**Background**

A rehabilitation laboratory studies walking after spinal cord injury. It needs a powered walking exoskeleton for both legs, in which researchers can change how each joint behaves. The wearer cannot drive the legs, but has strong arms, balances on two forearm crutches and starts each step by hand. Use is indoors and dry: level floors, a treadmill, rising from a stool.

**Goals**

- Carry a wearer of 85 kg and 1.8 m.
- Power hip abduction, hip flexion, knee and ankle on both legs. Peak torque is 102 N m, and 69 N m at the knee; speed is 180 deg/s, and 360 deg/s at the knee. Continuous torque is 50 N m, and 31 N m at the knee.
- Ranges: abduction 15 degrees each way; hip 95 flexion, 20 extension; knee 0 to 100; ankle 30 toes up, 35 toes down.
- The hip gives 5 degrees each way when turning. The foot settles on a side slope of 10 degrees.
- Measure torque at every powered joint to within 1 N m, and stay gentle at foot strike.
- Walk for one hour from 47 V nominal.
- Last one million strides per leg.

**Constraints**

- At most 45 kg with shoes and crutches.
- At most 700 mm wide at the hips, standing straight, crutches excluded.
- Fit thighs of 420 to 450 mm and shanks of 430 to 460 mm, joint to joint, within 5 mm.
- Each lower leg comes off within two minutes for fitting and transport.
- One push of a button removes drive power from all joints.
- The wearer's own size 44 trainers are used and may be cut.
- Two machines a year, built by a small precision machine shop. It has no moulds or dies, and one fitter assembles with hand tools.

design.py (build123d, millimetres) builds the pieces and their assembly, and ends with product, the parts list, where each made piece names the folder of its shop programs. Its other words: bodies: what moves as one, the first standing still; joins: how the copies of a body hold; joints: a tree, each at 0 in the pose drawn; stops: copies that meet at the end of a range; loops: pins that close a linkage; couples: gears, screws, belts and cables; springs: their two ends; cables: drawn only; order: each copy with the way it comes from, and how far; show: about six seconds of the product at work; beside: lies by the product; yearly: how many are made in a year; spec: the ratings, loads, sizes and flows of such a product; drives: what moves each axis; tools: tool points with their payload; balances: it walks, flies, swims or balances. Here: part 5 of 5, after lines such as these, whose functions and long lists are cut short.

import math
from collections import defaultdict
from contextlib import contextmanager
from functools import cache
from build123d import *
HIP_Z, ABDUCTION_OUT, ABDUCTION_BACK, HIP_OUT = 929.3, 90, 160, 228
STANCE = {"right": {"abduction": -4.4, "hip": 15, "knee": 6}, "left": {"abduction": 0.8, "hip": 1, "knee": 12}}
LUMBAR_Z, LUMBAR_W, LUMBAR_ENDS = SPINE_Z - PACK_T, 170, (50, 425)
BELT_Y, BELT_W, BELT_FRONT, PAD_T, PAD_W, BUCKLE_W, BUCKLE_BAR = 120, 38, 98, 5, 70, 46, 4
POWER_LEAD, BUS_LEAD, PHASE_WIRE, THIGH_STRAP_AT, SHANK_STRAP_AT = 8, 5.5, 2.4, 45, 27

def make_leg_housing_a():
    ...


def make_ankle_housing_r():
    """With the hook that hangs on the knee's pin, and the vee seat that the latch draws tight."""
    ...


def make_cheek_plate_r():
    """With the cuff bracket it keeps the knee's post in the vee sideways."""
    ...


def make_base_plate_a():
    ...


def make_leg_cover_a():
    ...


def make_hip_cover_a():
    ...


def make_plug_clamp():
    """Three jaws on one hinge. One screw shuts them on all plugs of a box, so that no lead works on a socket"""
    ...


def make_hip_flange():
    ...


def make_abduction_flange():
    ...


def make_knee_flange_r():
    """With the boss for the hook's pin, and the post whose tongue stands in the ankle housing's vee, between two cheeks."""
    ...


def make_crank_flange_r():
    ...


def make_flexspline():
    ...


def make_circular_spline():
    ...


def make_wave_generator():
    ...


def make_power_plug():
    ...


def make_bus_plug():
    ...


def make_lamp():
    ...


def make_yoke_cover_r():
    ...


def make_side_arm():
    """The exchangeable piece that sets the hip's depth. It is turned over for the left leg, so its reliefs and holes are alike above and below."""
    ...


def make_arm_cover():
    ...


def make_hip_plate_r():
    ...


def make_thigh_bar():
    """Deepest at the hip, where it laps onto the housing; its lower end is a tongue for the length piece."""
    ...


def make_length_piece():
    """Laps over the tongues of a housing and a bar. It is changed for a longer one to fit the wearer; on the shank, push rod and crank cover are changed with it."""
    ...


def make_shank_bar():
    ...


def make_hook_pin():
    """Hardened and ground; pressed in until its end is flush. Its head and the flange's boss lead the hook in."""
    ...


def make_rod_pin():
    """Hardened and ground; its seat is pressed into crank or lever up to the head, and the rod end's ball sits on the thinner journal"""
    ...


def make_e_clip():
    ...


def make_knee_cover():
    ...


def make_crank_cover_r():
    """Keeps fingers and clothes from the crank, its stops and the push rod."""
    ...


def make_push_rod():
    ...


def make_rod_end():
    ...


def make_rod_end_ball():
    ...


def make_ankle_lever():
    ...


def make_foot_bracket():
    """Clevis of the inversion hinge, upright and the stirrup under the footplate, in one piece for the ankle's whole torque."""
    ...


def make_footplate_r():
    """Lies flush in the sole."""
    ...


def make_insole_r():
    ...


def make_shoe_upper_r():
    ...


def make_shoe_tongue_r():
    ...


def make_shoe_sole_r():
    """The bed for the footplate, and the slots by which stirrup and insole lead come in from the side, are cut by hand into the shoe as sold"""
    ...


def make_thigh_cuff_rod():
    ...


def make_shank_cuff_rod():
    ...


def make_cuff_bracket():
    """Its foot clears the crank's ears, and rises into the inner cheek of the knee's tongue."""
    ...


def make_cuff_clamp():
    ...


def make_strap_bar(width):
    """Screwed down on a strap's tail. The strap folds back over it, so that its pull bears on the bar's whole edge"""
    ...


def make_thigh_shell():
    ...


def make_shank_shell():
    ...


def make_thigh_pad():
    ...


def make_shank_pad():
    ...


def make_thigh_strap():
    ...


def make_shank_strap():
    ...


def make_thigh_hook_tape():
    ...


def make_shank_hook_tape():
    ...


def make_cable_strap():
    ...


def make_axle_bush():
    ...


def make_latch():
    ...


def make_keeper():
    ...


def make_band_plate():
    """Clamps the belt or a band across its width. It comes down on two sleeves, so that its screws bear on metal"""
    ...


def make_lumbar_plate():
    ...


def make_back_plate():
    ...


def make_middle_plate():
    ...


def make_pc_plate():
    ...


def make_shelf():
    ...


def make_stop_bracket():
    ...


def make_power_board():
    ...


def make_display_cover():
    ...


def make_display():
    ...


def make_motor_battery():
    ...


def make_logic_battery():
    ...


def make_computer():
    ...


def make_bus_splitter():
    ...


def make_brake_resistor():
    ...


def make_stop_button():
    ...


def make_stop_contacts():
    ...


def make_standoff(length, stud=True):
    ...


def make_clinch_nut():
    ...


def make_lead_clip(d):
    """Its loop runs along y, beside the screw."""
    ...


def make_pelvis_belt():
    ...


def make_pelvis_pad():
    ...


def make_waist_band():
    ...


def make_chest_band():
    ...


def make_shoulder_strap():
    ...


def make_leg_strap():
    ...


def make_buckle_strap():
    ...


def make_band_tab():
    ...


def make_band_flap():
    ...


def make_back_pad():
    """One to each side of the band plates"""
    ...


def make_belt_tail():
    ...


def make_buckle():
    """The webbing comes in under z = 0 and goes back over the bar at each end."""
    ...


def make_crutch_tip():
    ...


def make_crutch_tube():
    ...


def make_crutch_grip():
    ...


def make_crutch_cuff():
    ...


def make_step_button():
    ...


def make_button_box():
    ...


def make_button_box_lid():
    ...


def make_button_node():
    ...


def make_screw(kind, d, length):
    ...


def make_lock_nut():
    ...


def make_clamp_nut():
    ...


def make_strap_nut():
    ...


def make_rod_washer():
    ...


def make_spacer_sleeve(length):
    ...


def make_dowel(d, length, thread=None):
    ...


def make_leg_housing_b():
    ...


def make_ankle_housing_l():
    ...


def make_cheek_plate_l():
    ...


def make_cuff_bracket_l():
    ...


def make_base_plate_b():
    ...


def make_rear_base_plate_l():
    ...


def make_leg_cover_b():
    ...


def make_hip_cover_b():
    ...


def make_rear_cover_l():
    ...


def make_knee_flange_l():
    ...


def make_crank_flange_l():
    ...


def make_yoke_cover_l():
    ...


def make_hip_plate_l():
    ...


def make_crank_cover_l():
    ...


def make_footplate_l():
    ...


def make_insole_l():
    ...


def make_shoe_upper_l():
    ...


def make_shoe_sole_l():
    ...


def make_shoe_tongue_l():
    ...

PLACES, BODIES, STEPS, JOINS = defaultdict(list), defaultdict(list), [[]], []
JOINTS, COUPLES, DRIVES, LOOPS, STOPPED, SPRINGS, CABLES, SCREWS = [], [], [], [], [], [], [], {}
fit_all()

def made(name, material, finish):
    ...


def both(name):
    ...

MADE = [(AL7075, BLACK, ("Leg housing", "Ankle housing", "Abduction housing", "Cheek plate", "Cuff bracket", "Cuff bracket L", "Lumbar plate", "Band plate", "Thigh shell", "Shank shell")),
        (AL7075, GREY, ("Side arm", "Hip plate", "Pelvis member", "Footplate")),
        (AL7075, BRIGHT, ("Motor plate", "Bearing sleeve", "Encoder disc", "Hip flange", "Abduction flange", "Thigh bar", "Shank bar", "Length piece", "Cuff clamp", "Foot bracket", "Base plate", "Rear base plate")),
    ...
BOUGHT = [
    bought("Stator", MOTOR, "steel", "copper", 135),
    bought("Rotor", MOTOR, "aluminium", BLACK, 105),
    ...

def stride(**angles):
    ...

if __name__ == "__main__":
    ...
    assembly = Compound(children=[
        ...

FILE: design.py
        *[place * make_screw("Countersunk screw", 2.5, 10) for place in PLACES["Cover screw"]],  # Cover screw
        *[place * make_plug_clamp() for place in PLACES["Plug clamp"]],  # Plug clamp
        *[place * make_clamp_nut() for place in PLACES["Clamp nut"]],  # Clamp nut
        *[place * make_power_plug() for place in PLACES["Power plug"]],  # Power plug
        *[place * make_bus_plug() for place in PLACES["Bus plug"]],  # Bus plug
        *[place * make_abduction_flange() for place in PLACES["Abduction flange"]],  # Abduction flange
        *[place * make_yoke_cover_r() for place in PLACES["Yoke cover R"]],  # Yoke cover R
        *[place * make_yoke_cover_l() for place in PLACES["Yoke cover L"]],  # Yoke cover L
        *[place * make_side_arm() for place in PLACES["Side arm"]],  # Side arm
        *[place * make_hip_plate_r() for place in PLACES["Hip plate R"]],  # Hip plate R
        *[place * make_arm_cover() for place in PLACES["Arm cover"]],  # Arm cover
        *[place * make_lead_clip(POWER_LEAD) for place in PLACES["Lead clip"]],  # Lead clip
        *[place * make_lead_clip(BUS_LEAD) for place in PLACES["Bus clip"]],  # Bus clip
        *[place * make_leg_housing_b() for place in PLACES["Leg housing B"]],  # Leg housing B
        *[place * make_base_plate_b() for place in PLACES["Base plate B"]],  # Base plate B
        *[place * make_hip_cover_b() for place in PLACES["Hip cover B"]],  # Hip cover B
        *[place * make_lamp() for place in PLACES["Green lamp"]],  # Green lamp
        *[place * make_lamp() for place in PLACES["Red lamp"]],  # Red lamp
        *[place * make_hip_flange() for place in PLACES["Hip flange"]],  # Hip flange
        *[place * make_thigh_bar() for place in PLACES["Thigh bar"]],  # Thigh bar
        *[place * make_leg_housing_a() for place in PLACES["Leg housing A"]],  # Leg housing A
        *[place * make_dowel(5, 24) for place in PLACES["Dowel 5x24"]],  # Dowel 5x24
        *[place * make_length_piece() for place in PLACES["Length piece"]],  # Length piece
        *[place * make_flexspline() for place in PLACES["Knee flexspline"]],  # Knee flexspline
        *[place * make_circular_spline() for place in PLACES["Knee circular spline"]],  # Knee circular spline
        *[place * make_wave_generator() for place in PLACES["Knee wave generator"]],  # Knee wave generator
        *[place * make_base_plate_a() for place in PLACES["Base plate A"]],  # Base plate A
        *[place * make_leg_cover_a() for place in PLACES["Leg cover A"]],  # Leg cover A
        *[place * make_knee_flange_r() for place in PLACES["Knee flange R"]],  # Knee flange R
        *[place * make_hook_pin() for place in PLACES["Hook pin"]],  # Hook pin
        *[place * make_knee_cover() for place in PLACES["Knee cover"]],  # Knee cover
        *[place * make_thigh_cuff_rod() for place in PLACES["Thigh cuff rod"]],  # Thigh cuff rod
        *[place * make_rod_washer() for place in PLACES["Rod washer"]],  # Rod washer
        *[place * make_cable_strap() for place in PLACES["Cable strap"]],  # Cable strap
        *[place * make_cuff_clamp() for place in PLACES["Cuff clamp"]],  # Cuff clamp
        *[place * make_thigh_shell() for place in PLACES["Thigh shell"]],  # Thigh shell
        *[place * make_thigh_hook_tape() for place in PLACES["Thigh hook tape"]],  # Thigh hook tape
        *[place * make_thigh_strap() for place in PLACES["Thigh strap"]],  # Thigh strap
        *[place * make_strap_bar(64) for place in PLACES["Strap bar 64"]],  # Strap bar 64
        *[place * make_thigh_pad() for place in PLACES["Thigh pad"]],  # Thigh pad
        *[place * make_ankle_housing_r() for place in PLACES["Ankle housing R"]],  # Ankle housing R
        *[place * make_leg_cover_b() for place in PLACES["Leg cover B"]],  # Leg cover B
        *[place * make_crank_flange_r() for place in PLACES["Crank flange R"]],  # Crank flange R

        *[place * make_rod_pin() for place in PLACES["Rod pin"]],  # Rod pin
        *[place * make_shank_bar() for place in PLACES["Shank bar"]],  # Shank bar
        *[place * make_push_rod() for place in PLACES["Push rod"]],  # Push rod
        *[place * make_rod_end() for place in PLACES["Rod end"]],  # Rod end
        *[place * make_rod_end_ball() for place in PLACES["Rod end ball"]],  # Rod end ball
        *[place * make_lock_nut() for place in PLACES["Lock nut"]],  # Lock nut
        *[place * make_ankle_lever() for place in PLACES["Ankle lever"]],  # Ankle lever
        *[place * make_axle_bush() for place in PLACES["Axle bush"]],  # Axle bush
        *[place * make_dowel(12, 26) for place in PLACES["Dowel 12x26"]],  # Dowel 12x26
        *[place * make_e_clip() for place in PLACES["E-clip"]],  # E-clip
        *[place * make_cuff_bracket() for place in PLACES["Cuff bracket"]],  # Cuff bracket
        *[place * make_cheek_plate_r() for place in PLACES["Cheek plate R"]],  # Cheek plate R
        *[place * make_shank_cuff_rod() for place in PLACES["Shank cuff rod"]],  # Shank cuff rod
        *[place * make_crank_cover_r() for place in PLACES["Crank cover R"]],  # Crank cover R
        *[place * make_shank_shell() for place in PLACES["Shank shell"]],  # Shank shell
        *[place * make_shank_hook_tape() for place in PLACES["Shank hook tape"]],  # Shank hook tape
        *[place * make_shank_strap() for place in PLACES["Shank strap"]],  # Shank strap
        *[place * make_strap_bar(38) for place in PLACES["Strap bar 38"]],  # Strap bar 38
        *[place * make_shank_pad() for place in PLACES["Shank pad"]],  # Shank pad
        *[place * make_foot_bracket() for place in PLACES["Foot bracket"]],  # Foot bracket
        *[place * make_shoe_sole_r() for place in PLACES["Shoe sole R"]],  # Shoe sole R
        *[place * make_footplate_r() for place in PLACES["Footplate R"]],  # Footplate R
        *[place * make_insole_r() for place in PLACES["Insole R"]],  # Insole R
        *[place * make_dowel(8, 60) for place in PLACES["Dowel 8x60"]],  # Dowel 8x60
        *[place * make_shoe_upper_r() for place in PLACES["Shoe upper R"]],  # Shoe upper R
        *[place * make_shoe_tongue_r() for place in PLACES["Shoe tongue R"]],  # Shoe tongue R
        *[place * make_latch() for place in PLACES["Latch"]],  # Latch
        *[place * make_keeper() for place in PLACES["Keeper"]],  # Keeper
        *[place * make_rear_base_plate_l() for place in PLACES["Rear base plate L"]],  # Rear base plate L
        *[place * make_rear_cover_l() for place in PLACES["Rear cover L"]],  # Rear cover L
        *[place * make_hip_plate_l() for place in PLACES["Hip plate L"]],  # Hip plate L
        *[place * make_hip_cover_a() for place in PLACES["Hip cover A"]],  # Hip cover A
        *[place * make_knee_flange_l() for place in PLACES["Knee flange L"]],  # Knee flange L
        *[place * make_ankle_housing_l() for place in PLACES["Ankle housing L"]],  # Ankle housing L
        *[place * make_crank_flange_l() for place in PLACES["Crank flange L"]],  # Crank flange L
        *[place * make_cuff_bracket_l() for place in PLACES["Cuff bracket L"]],  # Cuff bracket L
        *[place * make_cheek_plate_l() for place in PLACES["Cheek plate L"]],  # Cheek plate L
        *[place * make_crank_cover_l() for place in PLACES["Crank cover L"]],  # Crank cover L
        *[place * make_shoe_sole_l() for place in PLACES["Shoe sole L"]],  # Shoe sole L
        *[place * make_footplate_l() for place in PLACES["Footplate L"]],  # Footplate L
        *[place * make_insole_l() for place in PLACES["Insole L"]],  # Insole L
        *[place * make_shoe_upper_l() for place in PLACES["Shoe upper L"]],  # Shoe upper L
        *[place * make_shoe_tongue_l() for place in PLACES["Shoe tongue L"]],  # Shoe tongue L
        *[place * make_lumbar_plate() for place in PLACES["Lumbar plate"]],  # Lumbar plate
        *[place * make_buckle() for place in PLACES["Buckle"]],  # Buckle
        *[place * make_pelvis_belt() for place in PLACES["Pelvis belt"]],  # Pelvis belt
        *[place * make_pelvis_pad() for place in PLACES["Pelvis pad"]],  # Pelvis pad
        *[place * make_spacer_sleeve(1.5) for place in PLACES["Spacer sleeve 1.5"]],  # Spacer sleeve 1.5
        *[place * make_band_plate() for place in PLACES["Band plate"]],  # Band plate
        *[place * make_waist_band() for place in PLACES["Waist band"]],  # Waist band
        *[place * make_spacer_sleeve(4) for place in PLACES["Spacer sleeve 4"]],  # Spacer sleeve 4
        *[place * make_band_flap() for place in PLACES["Band flap"]],  # Band flap
        *[place * make_band_tab() for place in PLACES["Band tab"]],  # Band tab
        *[place * make_chest_band() for place in PLACES["Chest band"]],  # Chest band
        *[place * make_strap_nut() for place in PLACES["Strap nut"]],  # Strap nut
        *[place * make_back_pad() for place in PLACES["Back pad"]],  # Back pad
        *[place * make_shoulder_strap() for place in PLACES["Shoulder strap"]],  # Shoulder strap
        *[place * make_buckle_strap() for place in PLACES["Buckle strap"]],  # Buckle strap
        *[place * make_leg_strap() for place in PLACES["Leg strap"]],  # Leg strap
        *[place * make_belt_tail() for place in PLACES["Belt tail"]],  # Belt tail
        *[place * make_back_plate() for place in PLACES["Back plate"]],  # Back plate
        *[place * make_shelf() for place in PLACES["Shelf"]],  # Shelf
        *[place * make_clinch_nut() for place in PLACES["Clinch nut"]],  # Clinch nut
        *[place * make_motor_battery() for place in PLACES["Motor battery"]],  # Motor battery
        *[place * make_logic_battery() for place in PLACES["Logic battery"]],  # Logic battery
        *[place * make_stop_bracket() for place in PLACES["Stop bracket"]],  # Stop bracket
        *[place * make_stop_button() for place in PLACES["Stop button"]],  # Stop button
        *[place * make_stop_contacts() for place in PLACES["Stop contacts"]],  # Stop contacts
        *[place * make_brake_resistor() for place in PLACES["Brake resistor"]],  # Brake resistor
        *[place * make_standoff(40, stud=False) for place in PLACES["Spacer 40"]],  # Spacer 40
        *[place * make_standoff(50, stud=False) for place in PLACES["Spacer 50"]],  # Spacer 50
        *[place * make_power_board() for place in PLACES["Power board"]],  # Power board
        *[place * make_standoff(25) for place in PLACES["Standoff 25"]],  # Standoff 25
        *[place * make_display_cover() for place in PLACES["Display cover"]],  # Display cover
        *[place * make_display() for place in PLACES["Display"]],  # Display
        *[place * make_middle_plate() for place in PLACES["Middle plate"]],  # Middle plate
        *[place * make_bus_splitter() for place in PLACES["Bus splitter"]],  # Bus splitter
        *[place * make_computer() for place in PLACES["Computer"]],  # Computer
        *[place * make_standoff(50) for place in PLACES["Standoff 50"]],  # Standoff 50
        *[place * make_pc_plate() for place in PLACES["PC plate"]],  # PC plate
        *[place * make_crutch_tube() for place in PLACES["Crutch tube"]],  # Crutch tube
        *[place * make_crutch_grip() for place in PLACES["Crutch grip"]],  # Crutch grip
        *[place * make_crutch_tip() for place in PLACES["Crutch tip"]],  # Crutch tip
        *[place * make_crutch_cuff() for place in PLACES["Crutch cuff"]],  # Crutch cuff
        *[place * make_step_button() for place in PLACES["Step button"]],  # Step button
        *[place * make_button_box() for place in PLACES["Button box"]],  # Button box
        *[place * make_button_node() for place in PLACES["Button node"]],  # Button node
        *[place * make_button_box_lid() for place in PLACES["Button box lid"]],  # Button box lid
        *[place * make_step_button() for place in PLACES["Grip plug"]],  # Grip plug
        *[place * make_screw("Button screw", 2.5, 6) for place in PLACES["Button screw M2.5x6"]],  # Button screw M2.5x6
        *[place * make_screw("Button screw", 3, 6) for place in PLACES["Button screw M3x6"]],  # Button screw M3x6
        *[place * make_screw("Button screw", 3, 10) for place in PLACES["Button screw M3x10"]],  # Button screw M3x10
        *[place * make_screw("Button screw", 4, 6) for place in PLACES["Button screw M4x6"]],  # Button screw M4x6
        *[place * make_screw("Button screw", 4, 8) for place in PLACES["Button screw M4x8"]],  # Button screw M4x8
        *[place * make_screw("Button screw", 4, 10) for place in PLACES["Button screw M4x10"]],  # Button screw M4x10
        *[place * make_screw("Button screw", 5, 10) for place in PLACES["Button screw M5x10"]],  # Button screw M5x10
        *[place * make_screw("Button screw", 5, 12) for place in PLACES["Button screw M5x12"]],  # Button screw M5x12
        *[place * make_screw("Button screw", 5, 20) for place in PLACES["Button screw M5x20"]],  # Button screw M5x20
        *[place * make_screw("Button screw", 6, 30) for place in PLACES["Button screw M6x30"]],  # Button screw M6x30
        *[place * make_screw("Cap screw", 2.5, 12) for place in PLACES["Cap screw M2.5x12"]],  # Cap screw M2.5x12
        *[place * make_screw("Cap screw", 2.5, 16) for place in PLACES["Cap screw M2.5x16"]],  # Cap screw M2.5x16
        *[place * make_screw("Cap screw", 2.5, 25) for place in PLACES["Cap screw M2.5x25"]],  # Cap screw M2.5x25
        *[place * make_screw("Cap screw", 3, 8) for place in PLACES["Cap screw M3x8"]],  # Cap screw M3x8
        *[place * make_screw("Cap screw", 3, 12) for place in PLACES["Cap screw M3x12"]],  # Cap screw M3x12
        *[place * make_screw("Cap screw", 3, 35) for place in PLACES["Cap screw M3x35"]],  # Cap screw M3x35
        *[place * make_screw("Cap screw", 4, 10) for place in PLACES["Cap screw M4x10"]],  # Cap screw M4x10
        *[place * make_screw("Cap screw", 4, 12) for place in PLACES["Cap screw M4x12"]],  # Cap screw M4x12
        *[place * make_screw("Cap screw", 4, 25) for place in PLACES["Cap screw M4x25"]],  # Cap screw M4x25
        *[place * make_screw("Cap screw", 5, 16) for place in PLACES["Cap screw M5x16"]],  # Cap screw M5x16
        *[place * make_screw("Cap screw", 5, 25) for place in PLACES["Cap screw M5x25"]],  # Cap screw M5x25
        *[place * make_screw("Cap screw", 6, 16) for place in PLACES["Cap screw M6x16"]],  # Cap screw M6x16
        *[place * make_screw("Cap screw", 6, 30) for place in PLACES["Cap screw M6x30"]],  # Cap screw M6x30
        *[place * make_screw("Cap screw", 8, 25) for place in PLACES["Cap screw M8x25"]],  # Cap screw M8x25
        *[place * make_screw("Countersunk screw", 2, 6) for place in PLACES["Countersunk screw M2x6"]],  # Countersunk screw M2x6
        *[place * make_screw("Countersunk screw", 2.5, 8) for place in PLACES["Countersunk screw M2.5x8"]],  # Countersunk screw M2.5x8
        *[place * make_screw("Countersunk screw", 3, 6) for place in PLACES["Countersunk screw M3x6"]],  # Countersunk screw M3x6
        *[place * make_screw("Countersunk screw", 3, 10) for place in PLACES["Countersunk screw M3x10"]],  # Countersunk screw M3x10
        *[place * make_screw("Countersunk screw", 3, 12) for place in PLACES["Countersunk screw M3x12"]],  # Countersunk screw M3x12
        *[place * make_screw("Countersunk screw", 3, 25) for place in PLACES["Countersunk screw M3x25"]],  # Countersunk screw M3x25
        *[place * make_screw("Countersunk screw", 3, 30) for place in PLACES["Countersunk screw M3x30"]],  # Countersunk screw M3x30
        *[place * make_screw("Countersunk screw", 4, 8) for place in PLACES["Countersunk screw M4x8"]],  # Countersunk screw M4x8
        *[place * make_screw("Countersunk screw", 4, 10) for place in PLACES["Countersunk screw M4x10"]],  # Countersunk screw M4x10
        *[place * make_screw("Countersunk screw", 4, 12) for place in PLACES["Countersunk screw M4x12"]],  # Countersunk screw M4x12
        *[place * make_screw("Countersunk screw", 4, 20) for place in PLACES["Countersunk screw M4x20"]],  # Countersunk screw M4x20
        *[place * make_screw("Countersunk screw", 5, 16) for place in PLACES["Countersunk screw M5x16"]],  # Countersunk screw M5x16
        *[place * make_screw("Set screw", 5, 6) for place in PLACES["Set screw M5x6"]],  # Set screw M5x6
        *[place * make_screw("Set screw", 6, 8) for place in PLACES["Set screw M6x8"]],  # Set screw M6x8
        *[place * make_screw("Set screw", 6, 10) for place in PLACES["Set screw M6x10"]],  # Set screw M6x10
        *[place * make_screw("Set screw", 8, 8) for place in PLACES["Set screw M8x8"]],  # Set screw M8x8
    ])

product = {
    "name": "Symbitron lower limb exoskeleton",
    "yearly": 2,
    # Screws in metal are set in medium threadlocker; lock, brake and clamp screws, which are turned in use, have a nylon patch. Neither is drawn
    "pieces": {**dict(made(piece, material, finish) for material, finish, names in MADE for name in names for piece in both(name)), **dict(BOUGHT), **SCREWS},
    "bodies": dict(BODIES),
    "joins": JOINS,
    "joints": JOINTS,
    "stops": STOPPED,
    "loops": LOOPS,
    "couples": COUPLES,
    "springs": SPRINGS,
    "drives": DRIVES,
    "tools": [{"on": "Lumbar plate-1", "at": [0, LUMBAR_Z, HIP_Z + BELT_Y], "payload_kg": 85}],  # the wearer, who stands on the footplates and is held by harness and cuffs, not by one point
    "balances": True,  # it is the wearer who balances, on the crutches
    # Rails
    #   VM 47 V, 54.6 V when full: motor pack, 40 A fuse, DC contactor with precharge, a 25 A fuse a leg. A leg takes 20 A with all four joints at rated torque and speed,
    #   and 42 A for a second at their peaks. A motor takes 13 to 15 A at its rated torque and 26 to 33 A at its peak.
    #   Brake chopper: fed by VM itself, behind the contactor; on at 57.7 V, off at 56.5 V, 12 A or 700 W into the brake resistor. The clamp diodes stay under the 100 V of drives and capacitors.
    #   The resistor's thermal cut-out lies in the coil line of contactor and precharge relay, and so takes the pack off a chopper that has stuck; the controller reads both lines and stays off.
    #   +24V, 29.4 V when full: logic pack, 7.5 A fuse, high-side switch; PC 1.6 A, splitter 0.2 A, coils 0.1 A, 0.2 A a node and drive. The nodes take nothing from VM.
    #   ENABLE 24 V, 0.1 A: the stop button's second contact, to the enable input of all eight drives. Its first contact feeds the coil line.
    #   +5V 0.5 A and +3V3 0.3 A on each node board; +5V 0.5 A on the power board.
    # Leads
    #   Each leg: one 8 mm lead (VM, GND 2 x 1.5 mm2 each; +24V, ENABLE 0.5 mm2) from the power board's J2 or J3, looped through the four power plugs;
    #   one bus lead from the splitter through abduction, hip, knee and ankle node, each followed by its drive.
    #   Each motor: three wires of 1.5 mm2 to the node's J4, driven by its servo drive. The joints have no brakes.
    #   Each motor encoder: flat lead to J5, read by the drive. Joint and spring read heads: flat lead to J6, read by the node.
    #   Hip lamps: J7. Insoles: 2 mm lead to the ankle node's J8. Inertial and temperature sensors sit on the node.
    #   Stop button: the power board's J5. PC, with its own fan, and splitter: J6 and J7. Display and keys: J8. Brake resistor: J9, its cut-out J10.
    #   Step button: two leads to the button node, which takes 24 V and the bus from the splitter through the red lead.
    "cables": CABLES,
    "order": STEPS[0],
    "show": [  # the pelvis keeps its height here, so a standing sole dips some millimetres into the floor; still to be cured
        {"move": stride(abduction=(-2, 1), hip=(-6, 32), knee=(6, 62), ankle=(12, 14)), "light": True, "seconds": 0.8},
        {"move": stride(abduction=(0, 0), hip=(-14, 24), knee=(12, 6), ankle=(24, -10)), "seconds": 0.7},
        {"move": stride(abduction=(3, -2), hip=(32, 0), knee=(62, 10), ankle=(14, 10)), "seconds": 0.8},
        {"move": stride(abduction=(0, -1), hip=(24, -14), knee=(6, 12), ankle=(-10, 24)), "seconds": 0.7},
        {"move": stride(abduction=(2, -3), hip=(72, 1), knee=(88, 12), ankle=(-20, 11)), "seconds": 1.2},
        {"move": stride(abduction=(8, -3), hip=(30, 1), knee=(34, 12), ankle=(20, 11)), "seconds": 0.9},
        {"move": stride(**{joint: tuple(stance.get(joint, stance["knee"] - stance["hip"]) for stance in STANCE.values()) for joint in ("abduction", "hip", "knee", "ankle")}), "seconds": 0.9},
    ],
    "beside": ["Crutch tube-2", "Crutch grip-2", "Crutch tip-2", "Crutch cuff-2", "Grip plug-1"],
    "spec": {"grams": 37200 + 2 * 550 + 2 * 300, "volts": 47, "run_hours": 1,
             "loads": [{"joint": drive["joint"], "newton_metres": drive["peak"]} for drive in DRIVES]},
}
